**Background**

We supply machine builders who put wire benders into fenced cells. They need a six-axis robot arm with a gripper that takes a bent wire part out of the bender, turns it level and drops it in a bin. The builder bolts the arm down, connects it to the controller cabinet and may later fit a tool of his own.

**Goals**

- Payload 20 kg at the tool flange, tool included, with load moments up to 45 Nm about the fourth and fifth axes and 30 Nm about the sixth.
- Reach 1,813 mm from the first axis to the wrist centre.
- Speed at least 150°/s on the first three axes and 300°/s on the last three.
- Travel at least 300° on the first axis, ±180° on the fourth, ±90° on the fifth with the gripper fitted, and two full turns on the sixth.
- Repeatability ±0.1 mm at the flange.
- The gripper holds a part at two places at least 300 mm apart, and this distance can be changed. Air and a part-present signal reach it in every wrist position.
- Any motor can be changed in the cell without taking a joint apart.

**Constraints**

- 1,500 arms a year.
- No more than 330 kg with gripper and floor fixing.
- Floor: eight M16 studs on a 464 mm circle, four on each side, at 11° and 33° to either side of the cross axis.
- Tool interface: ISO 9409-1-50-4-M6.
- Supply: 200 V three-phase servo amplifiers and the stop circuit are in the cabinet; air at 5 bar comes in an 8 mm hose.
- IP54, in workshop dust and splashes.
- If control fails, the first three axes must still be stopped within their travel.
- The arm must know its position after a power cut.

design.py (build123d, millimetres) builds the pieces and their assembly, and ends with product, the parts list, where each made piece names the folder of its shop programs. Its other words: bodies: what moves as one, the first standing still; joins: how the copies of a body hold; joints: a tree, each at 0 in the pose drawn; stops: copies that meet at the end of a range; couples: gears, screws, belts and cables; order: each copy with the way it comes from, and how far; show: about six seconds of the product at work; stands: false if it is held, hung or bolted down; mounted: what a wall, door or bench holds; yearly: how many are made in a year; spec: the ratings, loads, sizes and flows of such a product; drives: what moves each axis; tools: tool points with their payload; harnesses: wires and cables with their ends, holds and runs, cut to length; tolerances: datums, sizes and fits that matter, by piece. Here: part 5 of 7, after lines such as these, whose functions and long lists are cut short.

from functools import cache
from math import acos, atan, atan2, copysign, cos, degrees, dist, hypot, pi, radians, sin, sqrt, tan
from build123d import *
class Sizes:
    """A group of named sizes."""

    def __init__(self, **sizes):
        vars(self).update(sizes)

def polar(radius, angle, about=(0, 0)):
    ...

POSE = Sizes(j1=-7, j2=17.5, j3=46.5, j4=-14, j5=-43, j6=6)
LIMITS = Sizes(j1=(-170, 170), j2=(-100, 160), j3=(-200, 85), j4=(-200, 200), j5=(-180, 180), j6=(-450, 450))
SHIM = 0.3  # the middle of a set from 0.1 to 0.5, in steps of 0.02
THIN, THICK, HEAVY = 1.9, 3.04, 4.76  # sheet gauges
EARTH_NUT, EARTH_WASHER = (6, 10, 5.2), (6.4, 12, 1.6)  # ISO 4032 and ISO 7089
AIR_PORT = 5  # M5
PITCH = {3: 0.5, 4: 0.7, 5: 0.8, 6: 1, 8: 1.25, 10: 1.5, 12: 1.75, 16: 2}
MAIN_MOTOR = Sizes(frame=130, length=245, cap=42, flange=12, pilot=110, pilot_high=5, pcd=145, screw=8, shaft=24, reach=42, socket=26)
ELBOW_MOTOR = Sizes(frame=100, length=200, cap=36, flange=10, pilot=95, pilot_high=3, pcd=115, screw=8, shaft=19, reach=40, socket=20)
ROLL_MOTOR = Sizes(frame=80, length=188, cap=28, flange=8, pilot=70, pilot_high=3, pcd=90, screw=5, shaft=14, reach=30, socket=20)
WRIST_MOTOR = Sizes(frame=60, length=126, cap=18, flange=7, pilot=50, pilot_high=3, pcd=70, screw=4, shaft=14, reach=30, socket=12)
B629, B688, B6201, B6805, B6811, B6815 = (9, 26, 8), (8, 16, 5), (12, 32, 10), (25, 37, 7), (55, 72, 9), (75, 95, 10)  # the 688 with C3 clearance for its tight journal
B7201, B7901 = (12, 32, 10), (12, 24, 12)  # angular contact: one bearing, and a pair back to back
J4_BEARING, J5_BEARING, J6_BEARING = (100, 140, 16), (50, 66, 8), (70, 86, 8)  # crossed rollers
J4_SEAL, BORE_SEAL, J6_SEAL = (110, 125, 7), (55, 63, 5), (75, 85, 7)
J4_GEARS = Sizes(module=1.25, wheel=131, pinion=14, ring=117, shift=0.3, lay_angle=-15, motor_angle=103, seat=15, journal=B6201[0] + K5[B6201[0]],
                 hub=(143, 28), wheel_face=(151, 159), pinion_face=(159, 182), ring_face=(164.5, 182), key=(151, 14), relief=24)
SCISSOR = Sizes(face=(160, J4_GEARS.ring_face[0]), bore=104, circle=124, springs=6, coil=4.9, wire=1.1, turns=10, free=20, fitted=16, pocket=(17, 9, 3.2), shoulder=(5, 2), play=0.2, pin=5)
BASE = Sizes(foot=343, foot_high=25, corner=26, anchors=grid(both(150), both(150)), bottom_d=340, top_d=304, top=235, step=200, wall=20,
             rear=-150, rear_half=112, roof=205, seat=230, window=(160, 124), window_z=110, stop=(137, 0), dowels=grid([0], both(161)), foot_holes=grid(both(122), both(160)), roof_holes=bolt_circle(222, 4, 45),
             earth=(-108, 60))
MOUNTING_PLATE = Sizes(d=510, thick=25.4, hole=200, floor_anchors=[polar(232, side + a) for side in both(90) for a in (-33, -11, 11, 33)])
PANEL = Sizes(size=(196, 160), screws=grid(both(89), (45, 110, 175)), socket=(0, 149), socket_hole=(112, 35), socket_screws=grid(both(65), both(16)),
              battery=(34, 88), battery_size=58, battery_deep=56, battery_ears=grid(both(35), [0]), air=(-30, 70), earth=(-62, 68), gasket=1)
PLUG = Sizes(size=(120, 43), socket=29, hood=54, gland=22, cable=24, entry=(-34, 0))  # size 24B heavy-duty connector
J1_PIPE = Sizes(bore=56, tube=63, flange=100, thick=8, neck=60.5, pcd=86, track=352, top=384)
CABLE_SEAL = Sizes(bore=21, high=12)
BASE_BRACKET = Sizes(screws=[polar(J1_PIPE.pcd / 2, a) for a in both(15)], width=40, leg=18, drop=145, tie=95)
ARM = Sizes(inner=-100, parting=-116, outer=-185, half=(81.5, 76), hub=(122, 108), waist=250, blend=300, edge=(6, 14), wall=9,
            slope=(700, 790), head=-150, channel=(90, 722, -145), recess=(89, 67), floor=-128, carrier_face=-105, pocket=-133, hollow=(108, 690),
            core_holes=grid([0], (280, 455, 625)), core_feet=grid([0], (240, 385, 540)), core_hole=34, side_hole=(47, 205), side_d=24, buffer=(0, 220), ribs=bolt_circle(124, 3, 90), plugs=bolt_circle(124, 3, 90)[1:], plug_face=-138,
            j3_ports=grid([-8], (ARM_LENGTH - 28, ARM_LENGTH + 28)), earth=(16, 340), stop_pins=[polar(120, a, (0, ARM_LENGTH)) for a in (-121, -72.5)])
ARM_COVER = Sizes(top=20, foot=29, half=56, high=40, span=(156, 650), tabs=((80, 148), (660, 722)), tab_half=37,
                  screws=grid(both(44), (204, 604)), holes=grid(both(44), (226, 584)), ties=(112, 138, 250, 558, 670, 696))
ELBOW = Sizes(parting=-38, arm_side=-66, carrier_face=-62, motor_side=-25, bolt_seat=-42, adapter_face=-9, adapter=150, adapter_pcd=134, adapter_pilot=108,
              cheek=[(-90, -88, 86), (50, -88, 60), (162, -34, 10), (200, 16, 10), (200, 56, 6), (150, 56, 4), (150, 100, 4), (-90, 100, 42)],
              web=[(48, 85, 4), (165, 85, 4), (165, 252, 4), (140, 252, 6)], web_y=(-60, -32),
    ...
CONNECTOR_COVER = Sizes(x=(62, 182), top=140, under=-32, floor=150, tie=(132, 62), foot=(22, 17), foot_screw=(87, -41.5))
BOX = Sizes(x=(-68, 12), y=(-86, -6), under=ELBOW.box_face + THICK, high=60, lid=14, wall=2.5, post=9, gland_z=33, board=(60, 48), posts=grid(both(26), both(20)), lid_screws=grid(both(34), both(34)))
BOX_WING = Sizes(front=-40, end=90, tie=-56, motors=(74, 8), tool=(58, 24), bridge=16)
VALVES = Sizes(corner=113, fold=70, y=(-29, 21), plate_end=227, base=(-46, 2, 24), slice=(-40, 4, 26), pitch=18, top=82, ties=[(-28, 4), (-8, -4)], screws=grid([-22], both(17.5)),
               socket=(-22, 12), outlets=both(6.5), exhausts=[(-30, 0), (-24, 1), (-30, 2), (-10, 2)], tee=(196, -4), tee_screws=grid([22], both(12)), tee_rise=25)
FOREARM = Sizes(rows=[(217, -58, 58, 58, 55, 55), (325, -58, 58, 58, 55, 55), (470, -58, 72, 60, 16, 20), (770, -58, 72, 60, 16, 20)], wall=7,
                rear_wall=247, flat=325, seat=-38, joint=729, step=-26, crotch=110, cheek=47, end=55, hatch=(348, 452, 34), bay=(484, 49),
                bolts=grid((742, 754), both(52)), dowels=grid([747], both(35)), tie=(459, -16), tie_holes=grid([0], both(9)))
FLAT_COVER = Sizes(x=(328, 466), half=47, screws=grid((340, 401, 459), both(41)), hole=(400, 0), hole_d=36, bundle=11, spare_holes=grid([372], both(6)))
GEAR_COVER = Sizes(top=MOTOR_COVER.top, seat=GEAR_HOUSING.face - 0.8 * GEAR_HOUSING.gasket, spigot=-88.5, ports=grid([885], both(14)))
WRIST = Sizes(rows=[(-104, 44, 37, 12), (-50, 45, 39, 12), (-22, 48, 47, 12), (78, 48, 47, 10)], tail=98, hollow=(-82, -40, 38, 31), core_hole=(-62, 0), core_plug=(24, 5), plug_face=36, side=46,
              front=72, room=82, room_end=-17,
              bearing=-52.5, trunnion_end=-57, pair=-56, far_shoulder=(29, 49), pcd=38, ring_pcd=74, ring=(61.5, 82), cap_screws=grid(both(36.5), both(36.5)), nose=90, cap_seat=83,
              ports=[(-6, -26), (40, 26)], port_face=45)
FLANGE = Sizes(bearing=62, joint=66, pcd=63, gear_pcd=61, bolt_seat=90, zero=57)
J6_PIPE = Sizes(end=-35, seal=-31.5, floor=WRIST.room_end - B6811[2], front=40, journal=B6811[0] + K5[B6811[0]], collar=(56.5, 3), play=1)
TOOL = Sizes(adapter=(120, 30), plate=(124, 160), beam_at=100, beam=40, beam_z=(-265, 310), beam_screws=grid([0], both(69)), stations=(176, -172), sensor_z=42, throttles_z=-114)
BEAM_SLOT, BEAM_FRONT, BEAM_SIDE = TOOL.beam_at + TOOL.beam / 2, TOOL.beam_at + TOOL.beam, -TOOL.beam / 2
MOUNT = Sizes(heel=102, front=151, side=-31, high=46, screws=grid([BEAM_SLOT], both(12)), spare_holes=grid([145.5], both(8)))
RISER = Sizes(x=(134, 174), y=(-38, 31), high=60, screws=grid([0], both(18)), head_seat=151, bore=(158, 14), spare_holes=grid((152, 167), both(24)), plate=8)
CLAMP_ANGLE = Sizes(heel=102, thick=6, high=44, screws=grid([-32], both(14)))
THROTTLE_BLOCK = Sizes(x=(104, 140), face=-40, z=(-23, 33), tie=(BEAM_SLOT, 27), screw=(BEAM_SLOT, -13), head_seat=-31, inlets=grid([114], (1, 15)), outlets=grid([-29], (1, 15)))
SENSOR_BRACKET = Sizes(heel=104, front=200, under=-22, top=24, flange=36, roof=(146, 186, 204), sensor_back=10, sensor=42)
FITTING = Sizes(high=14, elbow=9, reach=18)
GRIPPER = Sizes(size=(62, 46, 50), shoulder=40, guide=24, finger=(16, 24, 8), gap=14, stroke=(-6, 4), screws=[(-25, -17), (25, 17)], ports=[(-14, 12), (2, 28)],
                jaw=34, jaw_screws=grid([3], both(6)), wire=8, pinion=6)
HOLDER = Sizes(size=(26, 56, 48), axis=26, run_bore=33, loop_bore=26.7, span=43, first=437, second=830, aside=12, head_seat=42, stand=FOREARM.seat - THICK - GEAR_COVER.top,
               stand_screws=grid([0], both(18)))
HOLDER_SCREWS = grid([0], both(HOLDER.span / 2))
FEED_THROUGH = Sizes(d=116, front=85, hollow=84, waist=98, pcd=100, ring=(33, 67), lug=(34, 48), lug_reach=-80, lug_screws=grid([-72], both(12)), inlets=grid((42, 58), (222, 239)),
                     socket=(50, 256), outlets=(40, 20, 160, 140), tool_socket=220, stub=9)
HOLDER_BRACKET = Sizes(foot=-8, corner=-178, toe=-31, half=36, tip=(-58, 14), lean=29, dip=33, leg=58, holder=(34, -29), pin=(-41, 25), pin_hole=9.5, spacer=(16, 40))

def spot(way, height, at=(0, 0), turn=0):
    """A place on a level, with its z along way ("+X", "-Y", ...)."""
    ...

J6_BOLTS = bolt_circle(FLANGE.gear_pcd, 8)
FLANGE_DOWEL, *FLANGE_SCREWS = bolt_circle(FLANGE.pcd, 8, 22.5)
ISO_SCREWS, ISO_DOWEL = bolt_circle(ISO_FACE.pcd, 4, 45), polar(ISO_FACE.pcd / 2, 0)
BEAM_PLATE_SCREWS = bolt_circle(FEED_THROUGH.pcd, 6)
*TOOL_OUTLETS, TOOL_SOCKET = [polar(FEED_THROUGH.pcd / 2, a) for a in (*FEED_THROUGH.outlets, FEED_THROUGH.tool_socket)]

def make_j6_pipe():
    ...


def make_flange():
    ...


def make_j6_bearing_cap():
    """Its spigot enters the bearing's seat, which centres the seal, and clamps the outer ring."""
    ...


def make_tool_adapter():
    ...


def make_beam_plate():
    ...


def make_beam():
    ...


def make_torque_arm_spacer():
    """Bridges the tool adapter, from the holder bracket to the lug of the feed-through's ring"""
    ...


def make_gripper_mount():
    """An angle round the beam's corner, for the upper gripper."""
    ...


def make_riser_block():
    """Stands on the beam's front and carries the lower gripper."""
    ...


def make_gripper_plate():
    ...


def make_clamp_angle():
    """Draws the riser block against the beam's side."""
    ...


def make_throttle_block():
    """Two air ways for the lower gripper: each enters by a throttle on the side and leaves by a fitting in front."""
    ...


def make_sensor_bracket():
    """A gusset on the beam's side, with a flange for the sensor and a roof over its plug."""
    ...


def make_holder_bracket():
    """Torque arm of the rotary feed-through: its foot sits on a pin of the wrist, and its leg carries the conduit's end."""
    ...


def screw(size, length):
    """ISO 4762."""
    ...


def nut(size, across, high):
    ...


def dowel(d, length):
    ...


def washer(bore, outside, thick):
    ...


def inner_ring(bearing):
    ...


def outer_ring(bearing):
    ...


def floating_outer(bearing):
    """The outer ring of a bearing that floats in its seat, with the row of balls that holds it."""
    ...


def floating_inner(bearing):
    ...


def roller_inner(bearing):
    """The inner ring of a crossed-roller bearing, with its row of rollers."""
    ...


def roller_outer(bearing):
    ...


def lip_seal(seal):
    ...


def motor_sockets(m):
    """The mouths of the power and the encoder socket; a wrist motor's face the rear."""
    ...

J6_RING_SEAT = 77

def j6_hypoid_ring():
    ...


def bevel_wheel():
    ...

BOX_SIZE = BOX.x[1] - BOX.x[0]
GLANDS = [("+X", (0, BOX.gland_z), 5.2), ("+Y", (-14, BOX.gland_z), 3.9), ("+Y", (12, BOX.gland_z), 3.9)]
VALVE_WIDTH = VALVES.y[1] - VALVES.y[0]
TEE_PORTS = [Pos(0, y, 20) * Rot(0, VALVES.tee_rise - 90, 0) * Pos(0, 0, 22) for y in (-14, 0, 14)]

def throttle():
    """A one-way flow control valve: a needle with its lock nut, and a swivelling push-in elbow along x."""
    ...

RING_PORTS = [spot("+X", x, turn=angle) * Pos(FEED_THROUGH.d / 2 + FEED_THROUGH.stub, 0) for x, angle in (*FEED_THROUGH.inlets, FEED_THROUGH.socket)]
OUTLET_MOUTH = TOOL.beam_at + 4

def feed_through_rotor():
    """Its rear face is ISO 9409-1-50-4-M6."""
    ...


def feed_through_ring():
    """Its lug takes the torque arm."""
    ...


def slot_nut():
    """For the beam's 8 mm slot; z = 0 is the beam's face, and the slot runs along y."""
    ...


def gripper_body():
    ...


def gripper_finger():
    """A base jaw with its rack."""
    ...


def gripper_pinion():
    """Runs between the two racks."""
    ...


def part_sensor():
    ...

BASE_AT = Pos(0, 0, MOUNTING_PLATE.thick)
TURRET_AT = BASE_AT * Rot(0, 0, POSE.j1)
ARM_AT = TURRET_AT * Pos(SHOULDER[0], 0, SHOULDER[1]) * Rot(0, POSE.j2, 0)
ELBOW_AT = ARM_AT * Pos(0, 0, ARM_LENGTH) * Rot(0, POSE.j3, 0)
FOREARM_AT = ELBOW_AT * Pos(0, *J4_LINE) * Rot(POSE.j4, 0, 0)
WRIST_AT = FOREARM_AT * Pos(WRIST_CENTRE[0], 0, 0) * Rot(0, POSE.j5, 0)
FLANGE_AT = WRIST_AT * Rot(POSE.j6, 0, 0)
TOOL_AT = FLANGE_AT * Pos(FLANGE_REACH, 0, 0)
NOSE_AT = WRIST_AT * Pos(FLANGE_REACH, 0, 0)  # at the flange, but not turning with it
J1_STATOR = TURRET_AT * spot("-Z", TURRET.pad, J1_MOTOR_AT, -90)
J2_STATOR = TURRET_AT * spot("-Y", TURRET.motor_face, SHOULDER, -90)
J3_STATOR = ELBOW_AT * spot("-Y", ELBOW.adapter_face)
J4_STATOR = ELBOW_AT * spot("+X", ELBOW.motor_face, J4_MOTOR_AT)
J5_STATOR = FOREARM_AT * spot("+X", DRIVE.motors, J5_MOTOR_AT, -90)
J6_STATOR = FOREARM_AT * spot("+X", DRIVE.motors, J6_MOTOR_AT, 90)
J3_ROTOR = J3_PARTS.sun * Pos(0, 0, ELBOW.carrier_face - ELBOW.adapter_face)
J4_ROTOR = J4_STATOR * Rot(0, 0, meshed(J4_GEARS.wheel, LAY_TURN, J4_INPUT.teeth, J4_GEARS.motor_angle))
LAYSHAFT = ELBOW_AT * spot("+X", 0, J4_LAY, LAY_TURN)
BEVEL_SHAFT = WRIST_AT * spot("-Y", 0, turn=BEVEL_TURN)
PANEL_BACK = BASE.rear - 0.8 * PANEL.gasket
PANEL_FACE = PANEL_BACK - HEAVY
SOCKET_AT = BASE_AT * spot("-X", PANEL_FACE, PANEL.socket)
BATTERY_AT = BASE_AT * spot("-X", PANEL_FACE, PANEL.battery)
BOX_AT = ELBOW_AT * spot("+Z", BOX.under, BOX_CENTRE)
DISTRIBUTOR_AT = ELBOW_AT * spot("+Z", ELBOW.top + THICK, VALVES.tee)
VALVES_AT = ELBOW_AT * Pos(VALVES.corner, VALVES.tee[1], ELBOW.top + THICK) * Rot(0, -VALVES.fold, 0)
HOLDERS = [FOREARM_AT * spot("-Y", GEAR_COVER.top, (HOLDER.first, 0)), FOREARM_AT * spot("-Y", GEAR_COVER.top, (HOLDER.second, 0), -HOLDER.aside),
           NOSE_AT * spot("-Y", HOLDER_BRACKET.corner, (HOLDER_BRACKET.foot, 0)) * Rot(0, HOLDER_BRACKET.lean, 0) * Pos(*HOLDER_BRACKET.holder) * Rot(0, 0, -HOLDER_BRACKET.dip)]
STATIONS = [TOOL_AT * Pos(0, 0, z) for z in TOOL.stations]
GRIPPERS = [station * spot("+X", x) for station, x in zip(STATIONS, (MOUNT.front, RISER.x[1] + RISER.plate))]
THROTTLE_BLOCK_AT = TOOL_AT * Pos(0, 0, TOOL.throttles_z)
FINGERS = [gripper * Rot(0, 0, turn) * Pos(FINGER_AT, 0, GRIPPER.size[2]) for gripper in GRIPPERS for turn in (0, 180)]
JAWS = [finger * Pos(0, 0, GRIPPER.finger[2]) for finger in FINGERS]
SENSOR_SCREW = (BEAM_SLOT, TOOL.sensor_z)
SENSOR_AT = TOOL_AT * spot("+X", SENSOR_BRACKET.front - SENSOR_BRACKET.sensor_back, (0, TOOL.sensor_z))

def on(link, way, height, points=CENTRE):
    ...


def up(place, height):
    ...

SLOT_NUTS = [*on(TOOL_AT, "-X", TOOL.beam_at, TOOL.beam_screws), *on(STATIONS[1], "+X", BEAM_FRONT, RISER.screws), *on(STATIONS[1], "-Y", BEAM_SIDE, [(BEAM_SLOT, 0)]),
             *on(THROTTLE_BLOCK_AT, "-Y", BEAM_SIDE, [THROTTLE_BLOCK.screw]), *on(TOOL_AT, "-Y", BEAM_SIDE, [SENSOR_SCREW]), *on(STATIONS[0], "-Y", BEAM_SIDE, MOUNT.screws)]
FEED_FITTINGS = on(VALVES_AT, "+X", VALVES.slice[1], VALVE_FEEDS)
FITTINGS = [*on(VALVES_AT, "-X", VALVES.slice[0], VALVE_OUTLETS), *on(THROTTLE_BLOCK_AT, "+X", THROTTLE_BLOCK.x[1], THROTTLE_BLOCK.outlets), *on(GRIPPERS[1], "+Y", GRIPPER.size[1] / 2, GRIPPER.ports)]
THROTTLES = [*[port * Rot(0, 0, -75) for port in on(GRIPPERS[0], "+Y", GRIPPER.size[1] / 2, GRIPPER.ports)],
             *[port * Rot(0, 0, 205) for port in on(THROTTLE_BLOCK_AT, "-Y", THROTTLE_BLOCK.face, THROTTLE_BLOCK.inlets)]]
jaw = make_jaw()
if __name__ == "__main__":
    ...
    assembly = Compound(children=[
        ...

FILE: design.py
        up(BEVEL_SHAFT, -WRIST.pair - B7901[2]) * outer_ring(B7901),  # Bearing 7901 outer-1
        up(BEVEL_SHAFT, -WRIST.pair - B7901[2]) * inner_ring(B7901),  # Bearing 7901 inner-1
        *[at * washer(20, B7901[1] - 0.2, SHIM) for at in [up(BEVEL_SHAFT, -WRIST.pair - down) for down in (B7901[2] + SHIM, 0)]],  # Bevel bearing shim
        up(BEVEL_SHAFT, -WRIST.pair) * washer(B7901[0], 16, SHIM),  # J6 ring shim-1
        BEVEL_SHAFT * j6_hypoid_ring(),  # J6 hypoid ring-1
        up(BEVEL_SHAFT, J6_RING_SEAT) * nut(10, 16, 5),  # Shaft nut-3
        up(BEVEL_SHAFT, -GEAR_COVER.spigot) * outer_ring(B629),  # Bearing 629 outer-1
        up(BEVEL_SHAFT, -GEAR_COVER.spigot) * inner_ring(B629),  # Bearing 629 inner-1
        WRIST_AT * spot("+X", J6_PIPE.seal) * lip_seal(BORE_SEAL),  # Bore seal-3
        WRIST_AT * spot("+X", J6_PIPE.floor + J6_PIPE.play) * floating_outer(B6811),  # Bearing 6811 outer-1
        WRIST_AT * spot("+X", J6_PIPE.floor + J6_PIPE.play) * floating_inner(B6811),  # Bearing 6811 inner-1
        WRIST_AT * spot("+X", FLANGE.bearing) * roller_outer(J6_BEARING),  # J6 bearing outer-1
        WRIST_AT * spot("+X", FLANGE.bearing) * roller_inner(J6_BEARING),  # J6 bearing inner-1
        WRIST_AT * make_j6_bearing_cap(),  # J6 bearing cap-1
        WRIST_AT * spot("-X", WRIST.nose) * lip_seal(J6_SEAL),  # J6 seal-1
        *[at * screw(6, 25) for at in on(WRIST_AT, "+X", WRIST.cap_seat, WRIST.cap_screws)],  # Bearing cap screw
        FLANGE_AT * spot("+X", 0) * bevel_wheel(),  # Bevel wheel-1
        FLANGE_AT * spot("+X", FLANGE.bearing - SHIM) * washer(J6_BEARING[0] + 0.1, 75, SHIM),  # Bevel wheel shim-1
        FLANGE_AT * spot("+X", 0) * make_j6_pipe(),  # J6 pipe-1
        FLANGE_AT * spot("+X", 0) * make_flange(),  # Flange-1
        *[at * screw(4, 35) for at in on(FLANGE_AT, "+X", FLANGE.bolt_seat, J6_BOLTS)],  # Flange bolt
        # gripper
        TOOL_AT * spot("+X", 0) * make_tool_adapter(),  # Tool adapter-1
        TOOL_AT * spot("+X", -6, FLANGE_DOWEL) * dowel(5, 12),  # Flange dowel-1
        *[at * screw(5, 25) for at in on(TOOL_AT, "+X", 16, FLANGE_SCREWS)],  # Tool adapter screw
        TOOL_AT * feed_through_rotor(),  # Feed-through rotor-1
        NOSE_AT * feed_through_ring(),  # Feed-through ring-1
        TOOL_AT * spot("+X", TOOL.adapter[1] - 8, ISO_DOWEL) * dowel(6, 16),  # Dowel-3
        *[at * screw(6, 25) for at in on(TOOL_AT, "+X", TOOL.adapter[1] + 12, ISO_SCREWS)],  # Feed-through screw
        TOOL_AT * make_beam_plate(),  # Beam plate-1
        *[at * screw(6, 20) for at in on(TOOL_AT, "+X", TOOL.beam_at - 7, BEAM_PLATE_SCREWS)],  # Beam plate screw
        TOOL_AT * Pos(TOOL.beam_at + TOOL.beam / 2, 0, 0) * make_beam(),  # Beam-1
        *[at * slot_nut() for at in SLOT_NUTS],  # Slot nut
        *[at * screw(8, 25) for at in on(TOOL_AT, "-X", FEED_THROUGH.front, TOOL.beam_screws)],  # Beam screw
        STATIONS[0] * make_gripper_mount(),  # Gripper mount-1
        STATIONS[1] * make_riser_block(),  # Riser block-1
        STATIONS[1] * make_gripper_plate(),  # Gripper plate-1
        *[at * screw(8, 20) for at in on(STATIONS[0], "-Y", MOUNT.side, MOUNT.screws) + on(STATIONS[1], "+X", RISER.head_seat, RISER.screws)],  # Mount screw
        STATIONS[1] * make_clamp_angle(),  # Clamp angle-1
        STATIONS[1] * spot("-Y", BEAM_SIDE - CLAMP_ANGLE.thick, (BEAM_SLOT, 0)) * screw(8, 16),  # Clamp angle bolt-1
        *[at * screw(5, 16) for at in on(STATIONS[1], "-X", RISER.x[0] - CLAMP_ANGLE.thick, CLAMP_ANGLE.screws)],  # Clamp angle screw
        THROTTLE_BLOCK_AT * make_throttle_block(),  # Throttle block-1
        THROTTLE_BLOCK_AT * spot("-Y", THROTTLE_BLOCK.head_seat, THROTTLE_BLOCK.screw) * screw(8, 20),  # Mount screw-5
        *[at * throttle() for at in THROTTLES],  # Throttle
        GRIPPERS[0] * gripper_body(),  # Upper gripper-1
        GRIPPERS[1] * gripper_body(),  # Lower gripper-1
        *[at * screw(5, 50) for at in on(GRIPPERS[0], "+Z", GRIPPER.shoulder, GRIPPER.screws)],  # Upper gripper screw
        *[at * screw(5, 60) for at in on(GRIPPERS[1], "+Z", GRIPPER.shoulder, GRIPPER.screws)],  # Gripper screw
        *[at * gripper_finger() for at in FINGERS],  # Gripper finger
        *[at * gripper_pinion() for at in [up(gripper, GRIPPER.size[2]) for gripper in GRIPPERS]],  # Gripper pinion
        *[at * jaw for at in JAWS],  # Jaw
        *[at * screw(4, 16) for at in [at for place in JAWS for at in on(place, "+Z", 10, GRIPPER.jaw_screws)]],  # Jaw screw
        TOOL_AT * spot("-Y", -TOOL.beam / 2, (0, TOOL.sensor_z)) * make_sensor_bracket(),  # Sensor bracket-1
        TOOL_AT * spot("-Y", -TOOL.beam / 2 - THICK, SENSOR_SCREW) * screw(8, 12),  # Sensor bracket screw-1
        SENSOR_AT * part_sensor(),  # Part sensor-1
        *[at * nut(12, 18, 6) for at in (up(SENSOR_AT, SENSOR_BRACKET.sensor_back - 6), up(SENSOR_AT, SENSOR_BRACKET.sensor_back + THICK))],  # Thin nut
        WRIST_AT * spot("+X", WRIST.nose - 5.5, HOLDER_BRACKET.pin) * dowel(5, 12),  # Torque pin-1
        NOSE_AT * spot("+X", HOLDER_BRACKET.foot) * make_holder_bracket(),  # Holder bracket-1
        NOSE_AT * make_torque_arm_spacer(),  # Torque arm spacer-1
        *[at * screw(5, 12) for at in on(NOSE_AT, "-X", HOLDER_BRACKET.foot, FEED_THROUGH.lug_screws)],  # Stand screw
        *[at * screw(5, 25) for at in on(NOSE_AT, "+X", FEED_THROUGH.lug[1], FEED_THROUGH.lug_screws)],  # Lug screw
        *[at * screw(5, 50) for at in on(HOLDERS[2], "+Z", HOLDER.head_seat, HOLDER_SCREWS)],  # Holder bolt
        *[at * nut(5, 8, 4.7) for at in on(HOLDERS[2], "-Z", -THICK, HOLDER_SCREWS)],  # Holder nut
    ])


# ================================================================ the product
YELLOW, BLACK, BLACKENED = "#ecc400 paint", "black paint", "blackened steel"
CAST_ALLOY = "aluminium A356"  # temper T6: solution-treated and aged by the foundry before machining, 165 MPa yield at least
BAR_ALLOY, SHEET, PLATE, GEAR_STEEL, ACETAL = "aluminium 6061-T6", "structural steel S355", "mild steel S235", "case-hardening steel 16MnCr5", "acetal (POM)"
MAIN_MOTOR_TYPE = "AC servo motor, 130 flange, 200 V 2.5 kW, 11 Nm at standstill, to 4500 rpm, with 90 V brake and absolute encoder"
ELBOW_MOTOR_TYPE = "AC servo motor, 100 flange, 200 V 1.4 kW, 4.5 Nm at standstill, to 4500 rpm, with 90 V brake and absolute encoder"
ROLL_MOTOR_TYPE = "AC servo motor, 80 flange, 200 V 0.5 kW, 1.6 Nm, to 5000 rpm, with 90 V brake and absolute encoder"
WRIST_MOTOR_TYPE = "AC servo motor, 60 flange, 200 V 0.4 kW, 1.27 Nm, to 6000 rpm, IP65, with 90 V brake and absolute encoder"
J1_RV_TYPE = "hollow cycloidal reducer of RV-100C size, ratio 36.75, 980 Nm"
J2_RV_TYPE = "cycloidal reducer of RV-125N size, ratio 141, 1225 Nm"
J3_RV_TYPE = "cycloidal reducer of RV-42N size, ratio 128 with the case turning, 412 Nm"

J5_HYPOID_TYPE, J6_HYPOID_TYPE = "lapped hypoid reducer set 40:1, ring 88", "lapped hypoid reducer set 40:4, ring 55"
B7201_TYPE, B7901_TYPE = "angular-contact ball bearing 7201B, 12 x 32 x 10, for pairing with light preload", "matched angular-contact pair 7901A DB, 12 x 24 x 12"
GRIPPER_TYPE = "parallel gripper: air cylinder with rack and pinion, bore 25, 5 bar"
CONNECTOR_TYPE = "heavy-duty connector set: bulkhead socket with locking levers and hooded plug, size 24B, modular insert with 8 contacts 400 V 16 A, 36 of 250 V 10 A and 50 for signals"
FEED_THROUGH_TYPE = "rotary feed-through for a robot flange: 4 air passages, 10 bar, and slip ring 60 V 1 A"
RING_PLAY = round(degrees((HOLDER_BRACKET.pin_hole - 5.1) / 2 / hypot(*HOLDER_BRACKET.pin)), 1)
GLAND_THREAD = [{"male": True, "d": 12, "pitch": 1.5, "from": [0, 0, 0], "to": [0, 0, -5]}]
GLAND_HOLES = [{"male": False, "d": 12, "pitch": 1.5, "from": list(spot(way, BOX_SIZE / 2, at).position), "to": list(spot(way, BOX_SIZE / 2 - BOX.wall, at).position)} for way, at, _ in GLANDS]
UP, DOWN, AHEAD, BEHIND, LEFT, RIGHT = (0, 0, 1), (0, 0, -1), (1, 0, 0), (-1, 0, 0), (0, 1, 0), (0, -1, 0)


def made(folder, material, finish):
    return {"folder": folder, "material": material, "finish": finish}


def bought(name, finish, material, grams, **more):
    return {"bought": name, "finish": finish, "material": material, "grams": grams, **more}


def cap_screw(size, length):
    return {"bought": f"ISO4762 M{size}x{length}", "finish": BLACKENED}


def shim(bore, outside, grams):
    return bought(f"shim ring {bore} x {outside}, picked from 0.1 to 0.5 thick", "steel", "steel", grams)


def k5_journals(d, *levels):
    """Each journal is drawn in the middle of k5, so js5 on it gives that band."""
    return {"features": [{"at": [d / 2, 0, z], "size": "js5", "ra": 0.4} for z in levels]}


def nut_thread(start, end):
    return [{"male": True, "d": 10, "pitch": 0.75, "from": [0, 0, start], "to": [0, 0, end]}]


def female(size, points, start, end, axis="Z"):
    return [{"male": False, "d": size, "pitch": PITCH[size], "from": list(spot("+" + axis, start, at).position), "to": list(spot("+" + axis, end, at).position)} for at in points]


def air_ports(axis, face, points):
    return female(AIR_PORT, points, face, face - copysign(6, face), axis)


def male(size, length):
    return [{"male": True, "d": size, "pitch": PITCH[size], "from": [0, 0, 0], "to": [0, 0, -length]}]


def copies(name, last, first=1):
    return [f"{name}-{k}" for k in range(first, last + 1)]


def point(frame, *at):
    return [round(v, 4) for v in (frame * Pos(*at)).position]


def heading(frame, way):
    return [round(v, 7) for v in ((frame * Pos(*way)).position - frame.position).normalized()]


def hinge(name, parent, child, frame, way, at=(0, 0, 0)):
    return {"name": name, "type": "hinge", "on": parent, "moves": child, "at": point(frame, *at), "axis": heading(frame, way)}


def main_axis(name, parent, child, frame, way, at=(0, 0, 0)):
    return {**hinge(name, parent, child, frame, way, at), "range": [end - getattr(POSE, name.lower()) for end in getattr(LIMITS, name.lower())]}


def shaft(name, parent, frame, height=0, way=UP):
    return hinge(name, parent, name, frame, way, (0, 0, height))


def reducer_joints(axis, rv, parts, carrier, way):
    """Three crankshafts in the carrier, and two discs on their cams."""
    middle = sum(rv.discs) / 2
    return [*[shaft(f"{axis} crank {k}", carrier, crank, middle, way) for k, crank in enumerate(parts.cranks, 1)],
            *[shaft(f"{axis} disc {name}", f"{axis} crank 1", parts.cranks[0] * Pos(side * rv.throw, 0), middle, way) for name, side in (("A", 1), ("B", -1))]]


def reducer_couples(axis, ratio, driver):
    lower, upper = f"{axis} reducer disc A-1", f"{axis} reducer disc B-1"
    return [{"follows": f"{axis} disc A", "drive": axis, "ratio": ratio, "between": [lower, f"{axis} reducer {driver}-1"], "unit": True},
            {"follows": f"{axis} disc B", "drive": axis, "ratio": ratio, "between": [upper, f"{axis} reducer {driver}-1"], "unit": True},
            *[{"follows": f"{axis} crank {k}", "drive": f"{axis} disc A", "ratio": -1, "between": [f"{axis} reducer crank-{k}", lower], "unit": True} for k in (1, 2, 3)]]


def gears(follows, drive, ratio, follower, driver, **more):
    return {"follows": follows, "drive": drive, "ratio": ratio, "between": [follower, driver], **more}


def gripper_couples(name, k):
    travel, pinion = -radians(GRIPPER.pinion / 2), f"Gripper pinion-{k}"
    return [gears(f"{name} pinion", f"{name} grip", 1 / travel, pinion, f"Gripper finger-{2 * k - 1}", unit=True),
            gears(f"{name} follower", f"{name} pinion", travel, f"Gripper finger-{2 * k}", pinion, unit=True)]


def rings(bearing, k=1):
    return [f"{bearing} outer-{k}", f"{bearing} inner-{k}"]


def reducer(axis):
    return [*[f"{axis} reducer {part}-1" for part in ("case", "seal", "carrier", "disc A", "disc B")], *copies(f"{axis} reducer bearing", 2), *copies(f"{axis} reducer crank", 3)]


def motor(kind, k=1):
    return [*[f"{kind} motor {part}-{k}" for part in ("housing", "winding", "brake", "encoder", "cap", "rotor")], *copies(f"{kind} motor bearing", 2 * k, 2 * k - 1)]


def put(what, frame=None, way=UP, travel=80):
    step = {"put": [what] if isinstance(what, str) else what}
    return step if frame is None else {**step, "from": heading(frame, way), "travel": travel}


def led(what, frame, *moves):
    return {"put": [what], "path": [[v * Vector(move).length for v in heading(frame, move)] for move in moves]}


def group(name, *steps):
    return {"group": name, "steps": list(steps)}


# ---------------------------------------------------------------- wiring
# The controller's cabinet holds the fuses, the drives, the contactors and the stop circuit; everything reaches the arm through the panel socket.
#   200 V three-phase, one amplifier an axis: J1 and J2 10.5 A (J2 holding the payload at full reach), J3 5.5 A, J4 3 A, J5 and J6 2.5 A; cores U, V, W, PE to each motor
#   90 V brake outputs, 0.4 A an axis: cores BK+, BK- in the same plug; the brakes close when the stop circuit opens
#   5 V encoder supply, 0.2 A an axis, and the serial pair: each screened encoder cable
#   6 V from the four cells keeps the encoders' count: through the case's fuse to cores BAT+, BAT- of each encoder cable
#   24 V, 0.2 A: I/O cable to the terminal board; outputs RO1 and RO2 go on to the valves, the part sensor returns on RI1
#   earth: the site's lead to a screw of its own in the base; from the socket's frame to a locked stud inside the connector plate and to the lower arm; by the motors to the other links
#   air, 5 bar: inlet, distributor, valves, and two hoses to each gripper; hoses and sensor cross J6 in the rotary feed-through
POWER_CORES = [("U", "brown"), ("V", "black"), ("W", "grey"), ("PE", "green-yellow"), ("BK+", "red"), ("BK-", "blue")]
ENCODER_CORES = [("5V", "red"), ("0V", "black"), ("SD", "green"), ("XSD", "yellow"), ("BAT+", "brown"), ("BAT-", "white")]
IO_CORES = [("+24V", "brown"), ("0V", "blue"), ("RO1", "white"), ("RO2", "grey"), ("RI1", "black")]
# axis: stator, motor, power plug, encoder plug, mm2, amps, the way the cables leave their angled plugs
FEEDS = {"J1": (J1_STATOR, MAIN_MOTOR, "M23 6", "M12 8", 2.5, 10.5, heading(TURRET_AT, DOWN)), "J2": (J2_STATOR, MAIN_MOTOR, "M23 6", "M12 8", 2.5, 10.5, heading(TURRET_AT, BEHIND)),
         "J3": (J3_STATOR, ELBOW_MOTOR, "M17 6", "M12 8", 0.75, 5.5, heading(ELBOW_AT, UP)), "J4": (J4_STATOR, ROLL_MOTOR, "M17 6", "M8 6", 0.5, 3, heading(ELBOW_AT, DOWN)),
         "J5": (J5_STATOR, WRIST_MOTOR, "M12 power 6", "M8 6", 0.5, 2.5, heading(FOREARM_AT, LEFT)), "J6": (J6_STATOR, WRIST_MOTOR, "M12 power 6", "M8 6", 0.5, 2.5, None)}
PINS = Sizes(power=0, brakes=24, encoders=44, io=80, earth=95)
MAIN_PLUG = f"heavy-duty {PINS.earth}"
SHOULDER_DRESS, DRESS, CONDUIT, LOOP_CONDUIT = "grey sleeve 48", "grey sleeve 36", "conduit 25", "conduit 20"
COVER_TIES = [(x, ARM.outer - ARM_COVER.high + off, z) for x, off, z in zip((0, 0, 0, 0, 8, 4), (15, 15, 14.5, 14.5, 15, 17), ARM_COVER.ties)]


def end(copy, by, frame, at, out, **more):
    return {"on": copy, "by": by, "at": point(frame, *at), "out": heading(frame, out), **more}


def fitting_end(k):
    return end(f"Hose fitting-{k}", "fitting", FITTINGS[k - 1], (0, 0, FITTING.high), UP)


def throttle_end(k):
    return end(f"Throttle-{k}", "fitting", THROTTLES[k - 1], (FITTING.reach, 0, FITTING.elbow), AHEAD)


def outlet_end(k):
    return end("Feed-through rotor-1", "fitting", TOOL_AT, (OUTLET_MOUTH, *TOOL_OUTLETS[k - 1]), AHEAD)


def hold(frame, at, along, **how):
    return {**how, "at": point(frame, *at), "along": heading(frame, along)}


def wing_tie(lane, along):
    return hold(ELBOW_AT, (BOX_WING.tie, lane, BOX.under + 7), along, tie="Box plate-1")


def via(frame, *points):
    return [point(frame, *at) for at in points]


def hose(d, start, finish, colour):
    return {"kind": f"{colour} PU hose {d}x{d - 2 if d > 4 else 2.5}", "d": d, "from": start, "to": finish}


def sensor_cable(start, pins, finish):
    cores = zip(("SENSOR24V", "0V", "RI1"), pins, "134", ("brown", "blue", "black"))
    return {"kind": "3x0.14 robot cable", "d": 3.9, "from": start, "to": finish, "cores": [[*core, 0.02] for core in cores]}


def motor_ends():
    ends = {}
    for axis, (stator, m, power, signal, _, _, leaves) in FEEDS.items():
        kind, k = {"J1": ("Main", 1), "J2": ("Main", 2), "J3": ("Elbow", 1), "J4": ("Roll", 1), "J5": ("Wrist", 1), "J6": ("Wrist", 2)}[axis]
        more = {"keyed": "by the length of its lead, and labelled", **({"exit": leaves} if leaves else {})}
        for name, part, by, mouth in zip(("power", "encoder"), ("housing", "cap"), (power, signal), motor_sockets(m)):
            ends[f"{axis} {name}"] = end(f"{kind} motor {part}-{k}", by, stator * mouth, (0, 0, 0), UP, **more)
    return ends


def socket_pins(first, count, k):
    return [str(first + count * k + pin) for pin in range(1, count + 1)]


def power_wires():
    """Loose single cores, which bear the twist of J1 and J4."""
    wires = []
    for k, (axis, (*_, area, amps, _)) in enumerate(FEEDS.items()):
        cores = zip(POWER_CORES, socket_pins(PINS.power, 4, k) + socket_pins(PINS.brakes, 2, k), [area] * 4 + [0.5] * 2, (amps, amps, amps, 0, 0.4, 0.4))
        wires += [[f"{axis} {net}", f"socket.{contact}", f"{axis} power.{pin}", f"{size} mm2 PTFE {colour}", load] for pin, ((net, colour), contact, size, load) in enumerate(cores, 1)]
    return wires


def encoder_cables():
    cables = []
    for k, axis in enumerate(FEEDS):
        cores = zip(ENCODER_CORES, socket_pins(PINS.encoders, 6, k), (0.2, 0.2, 0.02, 0.02, 0.001, 0.001))
        cables.append({"kind": "6x0.14 screened twisted-pair robot cable", "from": "socket", "to": f"{axis} encoder",
                       "cores": [[net if "BAT" in net else f"{axis} {net}", contact, str(pin), colour, load] for pin, ((net, colour), contact, load) in enumerate(cores, 1)]})
    return cables


def battery_wires():
    """From the battery case to the contacts that hold each encoder cable's battery cores."""
    return [[net, f"battery.{lug}", f"socket.{socket_pins(PINS.encoders, 6, k)[3 + lug]}", f"AWG26 {colour}", 0.001]
            for k in range(len(FEEDS)) for lug, (net, colour) in enumerate((("BAT+", "red"), ("BAT-", "black")), 1)]


ARM_HARNESS = {
    "name": "Arm", "after": "Arm earth screw-1",
    "ends": {
        "socket": end("Connector plate-1", MAIN_PLUG, SOCKET_AT, (0, 0, -12), DOWN, drawn="Panel socket-1", amps=16, fitted_in_place=True),
        "battery": end("Battery case-1", "solder", BATTERY_AT, (0, 0, -6), DOWN),
        "earth": end("Earth screw-1", "ring M6", BASE_AT, (PANEL_BACK + EARTH_NUT[2], *PANEL.earth), UP, row=heading(BASE_AT, AHEAD)),
        "arm earth": end("Arm earth screw-1", "ring M5", ARM_AT, (ARM.earth[0], ARM.outer, ARM.earth[1]), DOWN, row=heading(ARM_AT, RIGHT)),
        "inlet": end("Air inlet-1", "fitting", BASE_AT, (PANEL_FACE + 16, *PANEL.air), AHEAD),
        "distributor": end("Air distributor-1", "fitting", DISTRIBUTOR_AT, (0, 33, 14), LEFT),
        "board": {"board": "Terminal board-1", "ref": "J1", "fitted_in_place": True},
        **motor_ends()},
    "holds": {
        "base": hold(BASE_AT, (BASE_BRACKET.leg - 11.5, 0, BASE_BRACKET.tie), UP, tie="Base cable bracket-1"),
        "seal": hold(BASE_AT, (0, 0, BASE.roof - J1_PIPE.thick + CABLE_SEAL.high / 2), UP, by="Cable seal-1"),
        "turret": hold(TURRET_AT, (-99, -112, 371), (-3.5, -10, -13.5), tie="Turret cable bracket-1"),
        "cuff": hold(ARM_AT, (4, -209, 73), (-1, 0, 5), body="lower arm"),
        "motors": hold(TURRET_AT, (-93, 6, 376), LEFT, tie="Turret cable bracket-1"),
        "J2 fork": hold(TURRET_AT, (40, 226, 415), AHEAD),
        **{f"arm {k}": hold(ARM_AT, at, along, tie="Arm cable cover-1") for k, (at, along) in enumerate(zip(COVER_TIES, [UP] * 5 + [(-1, 0, 3)]), 1)},
        "lip": hold(ELBOW_AT, (210, -110, 111), (20, 2, 9), tie="Elbow cable bracket-1"),
        "elbow": hold(ELBOW_AT, (229, ELBOW.arm_side + 18, 40), DOWN, tie="Elbow cable bracket-1"),
        "tray": hold(ELBOW_AT, (*CONNECTOR_COVER.tie, CONNECTOR_COVER.under + 20), (-10, 3, 0), tie="Connector cover-1", after="Connector cover-1"),
        "fan": hold(ELBOW_AT, (84, 66, 45), UP),
        "gland": hold(BOX_AT, (BOX_SIZE / 2 + 8, *GLANDS[0][1]), BEHIND, by="Large gland-1"),
        "wing": wing_tie(BOX_WING.motors[0], BEHIND), "J4": wing_tie(BOX_WING.motors[1], AHEAD),
        "forearm": hold(FOREARM_AT, (FOREARM.tie[0], -16, FOREARM.tie[1]), AHEAD, tie="Forearm-1")},
    "runs": [
        {"via": ["socket", 255, *via(BASE_AT, (-98, 0, 118), (-72, 0, 70), (-32, 0, 44), (4, 0, 62)), "base"], "cover": "ties"},
        ["battery", 135, *via(BASE_AT, (-112, 36, 112), (-110, 22, 150)), "socket"],
        ["earth", 145, *via(BASE_AT, (-132, -60, 112), (-110, -30, 150)), "socket"],
        ["inlet", 205, *via(BASE_AT, (-80, -30, 50), (-20, -22, 38)), "base"],
        {"via": ["base", 111, "seal"], "cover": "sleeve"},
        {"via": ["seal", 560, *via(TURRET_AT, (3, -7, 290), (6, -8, 390), (2, -10, 465), (-22, -20, 510), (-54, -34, 496), (-74, -62, 446)), "turret"], "cover": "sleeve"},
        {"via": ["seal", 530, *via(TURRET_AT, (-5, 11, 290), (-6, 12, 390), (-12, 16, 462), (-38, 16, 502), (-74, 0, 488), (-98, -22, 436), (-109, -20, 392)), "motors"], "cover": "sleeve"},
        {"via": ["motors", 380, *via(TURRET_AT, (-104, 90, 414), (-76, 184, 424), (-12, 208, 466)), "J1 power"], "cover": "sleeve"},
        ["motors", 425, *via(TURRET_AT, (-104, 90, 424), (-74, 194, 440), (-6, 234, 496), (6, 226, 552)), "J1 encoder"],
        {"via": ["motors", 345, *via(TURRET_AT, (-112, 90, 398), (-80, 190, 402), (-20, 224, 412)), "J2 fork"], "cover": "sleeve"},
        {"via": ["J2 fork", 101, "J2 power"], "cover": "sleeve"}, ["J2 fork", 110, "J2 encoder"],
        {"via": ["turret", 578, *via(TURRET_AT, (-104, -136, 338), (-88, -164, 304), (-40, -184, 280), (22, -194, 276), (83, -206, 296), (123, -213, 340), (140, -213, 395)),
                 *via(ARM_AT, (12, -212, -30)), "cuff"], "cover": SHOULDER_DRESS},
        ["cuff", 39.5, "arm 1"],
        *[{"via": [f"arm {k}", round(1.004 * dist(lower, upper), 1), f"arm {k + 1}"], "cover": "grey sleeve 22"} for k, (lower, upper) in enumerate(zip(COVER_TIES, COVER_TIES[1:]), 1)],
        ["arm 3", 88, "arm earth"],
        {"via": ["arm 6", 354, *via(ARM_AT, (-10, -208, 764), (6, -206, 802)), *via(ELBOW_AT, (34, -186, 46), (90, -150, 68), (155, -122, 92)), "lip"], "cover": DRESS},
        {"via": ["lip", 152, *via(ELBOW_AT, (248, -92, 112), (246, -58, 82)), "elbow"], "cover": DRESS},
        {"via": ["elbow", 174, *via(ELBOW_AT, (214, -24, 6), (178, 30, -10)), "tray"], "cover": DRESS},
        {"via": ["tray", 88, *via(ELBOW_AT, (96, 70, 4)), "fan"], "cover": "sleeve"},
        {"via": ["fan", 160, *via(ELBOW_AT, (84, 84, 80), (84, 122, 76)), "J3 power"], "cover": "sleeve"},
        ["fan", 260, *via(ELBOW_AT, (78, 86, 106), (70, 136, 122), (76, 166, 80)), "J3 encoder"],
        {"via": ["fan", 225, *via(ELBOW_AT, (60, 86, 92), (-4, 128, 108)), "J4 power"], "cover": "sleeve"},
        ["fan", 250, *via(ELBOW_AT, (54, 78, 84), (-30, 118, 100)), "J4 encoder"],
        ["fan", 390, *via(ELBOW_AT, (90, 110, 112), (90, 130, 200), (120, 116, 268), (180, 76, 278)), "distributor"],
        ["fan", 220, *via(ELBOW_AT, (86, 40, 92), (88, -14, 112), (66, -36, 146)), "gland"],
        ["gland", 90, *via(BOX_AT, (10, 0, 42), (-12, 0, 42)), "board"],
        {"via": ["fan", 185, *via(ELBOW_AT, (66, 68, 88), (10, 74, 118)), "wing"], "cover": "sleeve"},
        {"via": ["wing", 130, *via(ELBOW_AT, (-88, 66, 122), (-101, 41, 122), (-88, 16, 122)), "J4"], "cover": "sleeve"},
        {"via": ["J4", 527, *via(ELBOW_AT, (30, 0, 134), (125, -7, 146)), *via(FOREARM_AT, (230, -3, -7), (350, 2, -22)), "forearm"], "cover": "sleeve"},
        {"via": ["forearm", 150, *via(FOREARM_AT, (488, 4, -20), (516, 6, -24)), "J5 power"], "cover": "sleeve"},
        ["forearm", 118, *via(FOREARM_AT, (488, -8, -7), (512, -12, 9)), "J5 encoder"],
        {"via": ["forearm", 81, "J6 power"], "cover": "sleeve"}, ["forearm", 52, "J6 encoder"]],
    "wires": [*power_wires(), *battery_wires(), ["PE", "earth.1", f"socket.{PINS.earth}", "2.5 mm2 green-yellow"], ["PE", f"socket.{PINS.earth}", "arm earth.1", "1.5 mm2 flex green-yellow"]],
    "cables": [*encoder_cables(), hose(6, "inlet", "distributor", "blue"),
               {"kind": "5x0.25 robot cable", "from": "socket", "to": "board", "cores": [[net, str(PINS.io + pin), str(pin), colour, 0.2] for pin, (net, colour) in enumerate(IO_CORES, 1)]}]}

TOOL_HARNESS = {
    "name": "Tool", "after": "Holder bolt-4",
    "ends": {
        "sensor plug": {"board": "Terminal board-1", "ref": "J3", "fitted_in_place": True},
        "ring": end("Feed-through ring-1", "M8 3", NOSE_AT * RING_PORTS[-1], (0, 0, 0), AHEAD),
        **{f"valve {k}": fitting_end(k) for k in (1, 2, 3, 4)},
        **{f"inlet {k}": end("Feed-through ring-1", "fitting", NOSE_AT * port, (0, 0, 0), AHEAD) for k, port in enumerate(RING_PORTS[:-1], 1)}},
    "holds": {
        "gland": hold(BOX_AT, (GLANDS[2][1][0], BOX_SIZE / 2 + 8, BOX.gland_z), LEFT, by="Small gland-2"),
        "hoses": hold(ELBOW_AT, (40, 10, 160), (-3, 4, -7)),
        "wing": wing_tie(BOX_WING.tool[0], BEHIND), "J4": wing_tie(BOX_WING.tool[1], AHEAD),
        "grommet": hold(FOREARM_AT, (FLAT_COVER.hole[0], FOREARM.seat - THICK / 2, FLAT_COVER.hole[1]), RIGHT, by="Grommet-1"),
        **{f"holder {k}": hold(holder, (x, 0, HOLDER.axis), AHEAD, by=copy)
           for k, (holder, x, copy) in enumerate(zip(HOLDERS, (-7, -7, 0), ("Conduit holder-1", "Middle conduit holder-1", "End conduit holder-1")), 1)}},
    "runs": [
        ["sensor plug", 80, *via(BOX_AT, (12, -10, 36), (12, 12, 38)), "gland"],
        ["gland", 92, *via(ELBOW_AT, (-16, 32, 144), (-24, 50, 131)), "wing"],
        *[[f"valve {k}", length, "hoses"] for k, length in enumerate((86, 84, 72, 69), 1)],
        ["hoses", 128, *via(ELBOW_AT, (22, 38, 132), (-10, 57, 123)), "wing"],
        {"via": ["wing", 76, *via(ELBOW_AT, (-83, 41, 122)), "J4"], "cover": "sleeve"},
        {"via": ["J4", 502, *via(ELBOW_AT, (30, 16, 134), (125, 7, 148)), *via(FOREARM_AT, (230, 7, 3), (330, 20, 6), (386, 6, 2)), "grommet"], "cover": "sleeve"},
        {"via": ["grommet", 117, *via(FOREARM_AT, (397, -88, 0), (405, -120, 0)), "holder 1"], "cover": "sleeve"},
        {"via": ["holder 1", HOLDER.second - HOLDER.first + 1.2, "holder 2"], "cover": CONDUIT},
        {"via": ["holder 2", 830, *via(NOSE_AT, (-88, -138, -68), (-86, -178, -152), (-110, -250, -206), (-144, -334, -198), (-160, -386, -124), (-140, -372, -36), (-90, -308, 16), (-30, -236, 14)),
                 "holder 3"], "cover": LOOP_CONDUIT},
        ["holder 3", 270, *via(NOSE_AT, (64, -176, -56), (68, -130, -120), (56, -70, -156), (50, -32, -132)), "ring"],
        *[["holder 3", length, *via(NOSE_AT, (62, -174, -52), (66, -130, -78)), *via(NOSE_AT * port, (40, -8, 0)), f"inlet {k}"] for k, (port, length) in enumerate(zip(RING_PORTS, (175, 200, 172, 196)), 1)]],
    "cables": [sensor_cable("sensor plug", "123", "ring"), *[hose(4, f"valve {k}", f"inlet {k}", "blue") for k in (1, 2, 3, 4)]]}


def tool_hose(name, start, length, way, finish, colour="blue"):
    return {"name": name, "after": "Holder bolt-4", "ends": {"outlet": start, "port": finish},
            "runs": [["outlet", length, *via(TOOL_AT, *way), "port"]], "cables": [hose(4, "outlet", "port", colour)]}


GRIPPER_LINES = [
    tool_hose("Gripper hose 1", outlet_end(1), 440, [(200, 44, 34), (268, 44, 96), (280, 30, 170), (240, 8, 208)], throttle_end(1)),
    tool_hose("Gripper hose 2", outlet_end(2), 475, [(206, 52, 20), (280, 54, 86), (300, 44, 170), (256, 22, 212)], throttle_end(2)),
    tool_hose("Gripper hose 3", fitting_end(5), 58, [(180, -24, -114)], fitting_end(7), "black"),
    tool_hose("Gripper hose 4", fitting_end(6), 88, [(192, -16, -102)], fitting_end(8), "black"),
    {"name": "Throttle hoses", "after": "Holder bolt-4",
     "ends": {**{f"outlet {k}": outlet_end(k) for k in (3, 4)}, **{f"throttle {k}": throttle_end(k) for k in (3, 4)}},
     "holds": {"block": hold(THROTTLE_BLOCK_AT, (BEAM_SLOT, THROTTLE_BLOCK.face + 8, THROTTLE_BLOCK.z[1] + 3.5), BEHIND, tie="Throttle block-1")},
     "runs": [["outlet 3", 280, *via(TOOL_AT, (180, -46, 18), (222, -40, -30), (180, -34, -76)), "block"], ["outlet 4", 320, *via(TOOL_AT, (190, -40, 34), (240, -38, -22), (190, -32, -76)), "block"],
              ["block", 112, *via(TOOL_AT, (80, -36, -84), (68, -46, -112)), "throttle 3"], ["block", 88, *via(TOOL_AT, (88, -36, -80), (74, -46, -98)), "throttle 4"]],
     "cables": [hose(4, f"outlet {k}", f"throttle {k}", "blue") for k in (3, 4)]},
    {"name": "Sensor lead", "after": "Holder bolt-4",
     "ends": {"rotor": end("Feed-through rotor-1", "M8 3", TOOL_AT, (OUTLET_MOUTH, *TOOL_SOCKET), AHEAD), "sensor": end("Part sensor-1", "M8 3", SENSOR_AT, (0, 0, -12), DOWN, exit=heading(TOOL_AT, DOWN))},
     "runs": [["rotor", 340, *via(TOOL_AT, (200, -38, -44), (222, -24, -96), (184, -4, -116), (152, 2, -60)), "sensor"]],
     "cables": [sensor_cable("rotor", "134", "sensor")]}]

VALVE_HARNESS = {
    "name": "Valves", "after": "Holder bolt-4",
    "ends": {"plug": {"board": "Terminal board-1", "ref": "J2", "fitted_in_place": True}, "valves": end("Valve block-1", "M8 4", VALVES_AT, (VALVES.socket[0], VALVE_WIDTH / 2 + 8, VALVES.socket[1]), LEFT)},
    "holds": {"gland": hold(BOX_AT, (GLANDS[1][1][0], BOX_SIZE / 2 + 8, BOX.gland_z), LEFT, by="Small gland-1")},
    "runs": [["plug", 80, *via(BOX_AT, (-14, -10, 36), (-14, 12, 38)), "gland"], ["gland", 240, *via(ELBOW_AT, (-34, 28, 154), (-10, 14, 182), (16, 16, 226), (50, 70, 250), (82, 84, 247)), "valves"]],
    "cables": [{"kind": "4x0.14 cable", "from": "plug", "to": "valves", "cores": [[net, str(pin), str(pin), colour, 0.05] for pin, (net, colour) in
                                                                              enumerate([("RO1", "brown"), ("RO2", "white"), ("0V", "blue"), ("0V", "black")], 1)]}]}

AIR_LINKS = [{"name": f"Air link {k}", "after": "Holder bolt-4",
              "ends": {"valve": end(f"Feed fitting-{k}", "fitting", feed, (0, 0, FITTING.high), UP), "distributor": end("Air distributor-1", "fitting", DISTRIBUTOR_AT * port, (0, 0, 0), UP)},
              "runs": [["valve", length, *via(DISTRIBUTOR_AT * port, (0, 0, length / 2)), "distributor"]], "cables": [hose(6, "valve", "distributor", "blue")]}
             for k, (feed, port, length) in enumerate(zip(FEED_FITTINGS, TEE_PORTS, (104, 122, 141)), 1)]


def supply_line(name, start, length, way, lies, **content):
    """A line that leaves the base along the floor, toward the cabinet."""
    return {"name": name, "ends": {"base": start, "cabinet": {"by": "open", "at": point(BASE_AT, *lies), "out": heading(BASE_AT, LEFT)}},
            "runs": [["base", length, *via(BASE_AT, *way), "cabinet"]], **content}


FLOOR = -MOUNTING_PLATE.thick
SUPPLY_LINES = [
    supply_line("Controller cable", end("Panel socket-1", MAIN_PLUG, SOCKET_AT, (*PLUG.entry, PLUG.socket + PLUG.hood + PLUG.gland), UP, drawn="Plug hood-1", amps=16), 330,
                [(-325, -34, 128), (-356, -46, 56), (-346, -104, -4)], (-330, -190, FLOOR + 13),
                cables=[{"kind": "robot connection cable 600 V", "d": PLUG.cable, "from": "base", "to": "cabinet"}]),
    supply_line("Earth lead", end("Site earth screw-1", "ring M6", BASE_AT, (BASE.rear, *BASE.earth), UP, row=heading(BASE_AT, BEHIND)), 430,
                [(-162, -106, 126), (-195, -100, 173), (-230, -94, 140), (-261, -92, 60), (-272, -124, -14)], (-272, -190, FLOOR + 4),
                wires=[["PE", "base.1", "cabinet.1", "6 mm2 green-yellow"]]),
    supply_line("Air supply", end("Air inlet-1", "fitting", BASE_AT, (PANEL_FACE - 18, *PANEL.air), BEHIND), 305,
                [(-244, -30, 66), (-284, -56, 10), (-292, -116, -18)], (-292, -190, FLOOR + 5), cables=[hose(8, "base", "cabinet", "blue")])]
HARNESSES = [ARM_HARNESS, TOOL_HARNESS, VALVE_HARNESS, *AIR_LINKS, *GRIPPER_LINES, *SUPPLY_LINES]

# Ball bearings are pressed onto their journals by the inner ring.
# Screws are grade 12.9 and go in with medium threadlocker; plugs, and screws that reach into a gear room, with thread sealant.
# Shims are picked by gauge: those under the hypoid rings and the bevel gears for tooth contact and 0.02 of backlash, the others to nip their bearings by 0.03.
# The forearm's covers, the clamp gaps, and the flat joints of the gear rooms that have no O-ring or gasket get liquid gasket. None of these films is drawn, nor the grease
ORDER = [
    # J1
    # the pilot bearing lies under the reducer's crank gears, so the centre gear enters it chilled to -40 C, without force
    group("J1 reducer", put("Centre gear-1"), put(rings("Bearing 6815"), BASE_AT, UP), put(reducer("J1") + rings("J1 pilot bearing"), BASE_AT, DOWN, 100)),
    group("turret", put("Turret-1"), put(["J1 stop pin-1", "J1 pipe seal-1"], BASE_AT, DOWN, 100), put("@J1 reducer", BASE_AT, DOWN, 100), put(copies("J1 case bolt", 14), BASE_AT, DOWN)),
    group("base", put("Base-1"), put(["O-ring 90-1", *copies("Roof plug", 4)], BASE_AT, UP), put("J1 drain plug-1", BASE_AT, LEFT),
          put("Stop sleeve-1", BASE_AT, UP), put("Stop bolt-1", BASE_AT, UP), put("@turret", BASE_AT, UP, 100),
          put(copies("J1 carrier bolt", 9), BASE_AT, DOWN, 280), put("O-ring 68-1", BASE_AT, DOWN, 230),
          group("J1 pipe", put("J1 pipe-1"), put("Pipe flange-1", BASE_AT, DOWN), put("J1 liner-1", BASE_AT, UP, 200), put("Cable seal-1", BASE_AT, DOWN)), put("@J1 pipe", BASE_AT, DOWN, 420),
          put("Base cable bracket-1", BASE_AT, DOWN, 230), put(copies("Pipe screw", 5), BASE_AT, DOWN, 240)),
    put("Mounting plate-1"), put(["Base dowel-1", "Base diamond pin-1"], BASE_AT, UP), put("@base", BASE_AT, UP), put(copies("Anchor bolt", 4), BASE_AT, UP),
    group("J1 motor", put(motor("Main")), put("J1 input gear-1", J1_STATOR, UP), put("J1 gear screw-1", J1_STATOR, UP)),
    put("O-ring 116-1", BASE_AT, UP), put("@J1 motor", BASE_AT, UP, 120), put(copies("Main motor screw", 4), BASE_AT, UP, 280),
    put([*copies("Blanking screw", 2), "Eyebolt-1"], BASE_AT, UP, 40), put("Drain plug-1", TURRET_AT, RIGHT),
    put("Turret cable bracket-1", TURRET_AT, (-1, -1, 1)), put(copies("Bracket screw", 4, 3), TURRET_AT, RIGHT),
    put("Cable guard-1", TURRET_AT, RIGHT, 200), put(copies("Bracket screw", 2), TURRET_AT, RIGHT),
    # J2
    put(reducer("J2"), TURRET_AT, RIGHT, 150), put(copies("J2 case bolt", 16), TURRET_AT, RIGHT),
    put(["J2 input seal-1", "O-ring 116-2"], TURRET_AT, LEFT),
    group("J2 motor", put(motor("Main", 2)), put("J2 input gear-1", J2_STATOR, UP), put("J2 gear screw-1", J2_STATOR, UP)),
    put("@J2 motor", TURRET_AT, LEFT, 120), put(copies("Main motor screw", 8, 5), TURRET_AT, LEFT, 280),
    group("J2 stop", put("J2 stop pin-1"), put("J2 buffer-1", ARM_AT, RIGHT)),

    group("lower arm", put("Lower arm-1"), put(["O-ring 50-1", *copies("J3 end pin", 2)], ARM_AT, LEFT), put("@J2 stop", ARM_AT, LEFT), put("J2 stop bolt-1", ARM_AT, LEFT),
          put(reducer("J3"), ARM_AT, LEFT), put(copies("J3 case bolt", 16), ARM_AT, LEFT), put(copies("Blanking screw", 4, 3), ARM_AT, RIGHT)),
    put("@lower arm", ARM_AT, RIGHT, 150), put(copies("J2 carrier washer", 15), ARM_AT, RIGHT), put(copies("J2 carrier bolt", 15), ARM_AT, RIGHT, 120),
    # J3
    group("elbow", put("Elbow casing-1"), put(["O-ring 50-2", "J3 stop pin-1"], ELBOW_AT, RIGHT), put("J3 buffer-1", ELBOW_AT, RIGHT),
          put(["Bore seal-1", "Dowel-1", "Diamond pin-1"], ELBOW_AT, AHEAD), put("Input seal-1", ELBOW_AT, BEHIND), put("Drain plug-2", ELBOW_AT, DOWN)),
    put("@elbow", ELBOW_AT, LEFT), put(copies("J3 carrier washer", 9), ELBOW_AT, LEFT), put(copies("J3 carrier bolt", 9), ELBOW_AT, LEFT),
    put("Motor adapter-1", ELBOW_AT, LEFT), put(copies("Adapter screw", 4), ELBOW_AT, LEFT), put("J3 input seal-1", ELBOW_AT, LEFT),
    group("J3 motor", put(motor("Elbow")), put("J3 input gear-1", J3_STATOR, UP), put("Set screw-1", J3_ROTOR, BEHIND)),
    put("@J3 motor", ELBOW_AT, LEFT, 160), put(copies("Main motor screw", 12, 9), ELBOW_AT, LEFT, 240),
    # J4
    group("layshaft", put("J4 layshaft-1"), put("Key 5-1", LAYSHAFT, AHEAD), put("J4 wheel-1", LAYSHAFT, DOWN), put(rings("Bearing 6201"), LAYSHAFT, DOWN), put(rings("Bearing 6201", 2), LAYSHAFT, UP)),
    group("J4 gear", put("J4 ring gear-1"), put("J4 pipe-1", ELBOW_AT, BEHIND), put(copies("Scissor spring", SCISSOR.springs), ELBOW_AT, BEHIND), put("J4 scissor gear-1", ELBOW_AT, BEHIND),
          put(copies("Scissor screw", 3), ELBOW_AT, BEHIND)),
    group("J4 plate", put("J4 bearing plate-1"), put(rings("J4 bearing"), ELBOW_AT, AHEAD), put("J4 clamp ring-1", ELBOW_AT, AHEAD), put(copies("J4 ring screw", 12), ELBOW_AT, AHEAD),
          put("J4 seal-1", ELBOW_AT, AHEAD)),
    # the layshaft is meshed from the side in a nest, with the setting pin in the scissor gear; the plate comes over both, and the pin is drawn
    group("forearm", put("@J4 gear"), put("@layshaft", ELBOW_AT, (0, *polar(1, J4_GEARS.lay_angle))), put("@J4 plate", ELBOW_AT, AHEAD), put("J4 hub-1", ELBOW_AT, AHEAD), put("Forearm-1", ELBOW_AT, AHEAD),
          # the J4 wheel hides the first and the last bolt: they follow the others after a quarter turn of the forearm
          put(copies("Forearm bolt", 7, 2), ELBOW_AT, BEHIND), put(["Forearm bolt-1", "Forearm bolt-8"], ELBOW_AT, BEHIND), put("J4 liner-1", ELBOW_AT, BEHIND, 120),
          put(["Dowel-2", "Diamond pin-2"], FOREARM_AT, RIGHT), put(rings("Bearing 6805"), FOREARM_AT, RIGHT)),
    put("@forearm", ELBOW_AT, AHEAD, 100), put([*copies("J4 plate bolt", 10), "Elbow eyebolt-1"], ELBOW_AT, AHEAD, 60),
    group("J4 motor", put(motor("Roll")), put("J4 input gear-1", J4_STATOR, UP), put("Set screw-2", J4_ROTOR, BEHIND)),
    put("@J4 motor", ELBOW_AT, BEHIND), put(copies("Roll motor screw", 4), ELBOW_AT, BEHIND, 220),
    # wrist unit, built on the bench
    group("J6 shaft", put("Bevel wheel-1"), put("J6 pipe-1", WRIST_AT, BEHIND), put("Bevel wheel shim-1", WRIST_AT, AHEAD), put(rings("J6 bearing"), WRIST_AT, AHEAD),
          put("Flange-1", WRIST_AT, AHEAD), put(copies("Flange bolt", 8), WRIST_AT, AHEAD)),
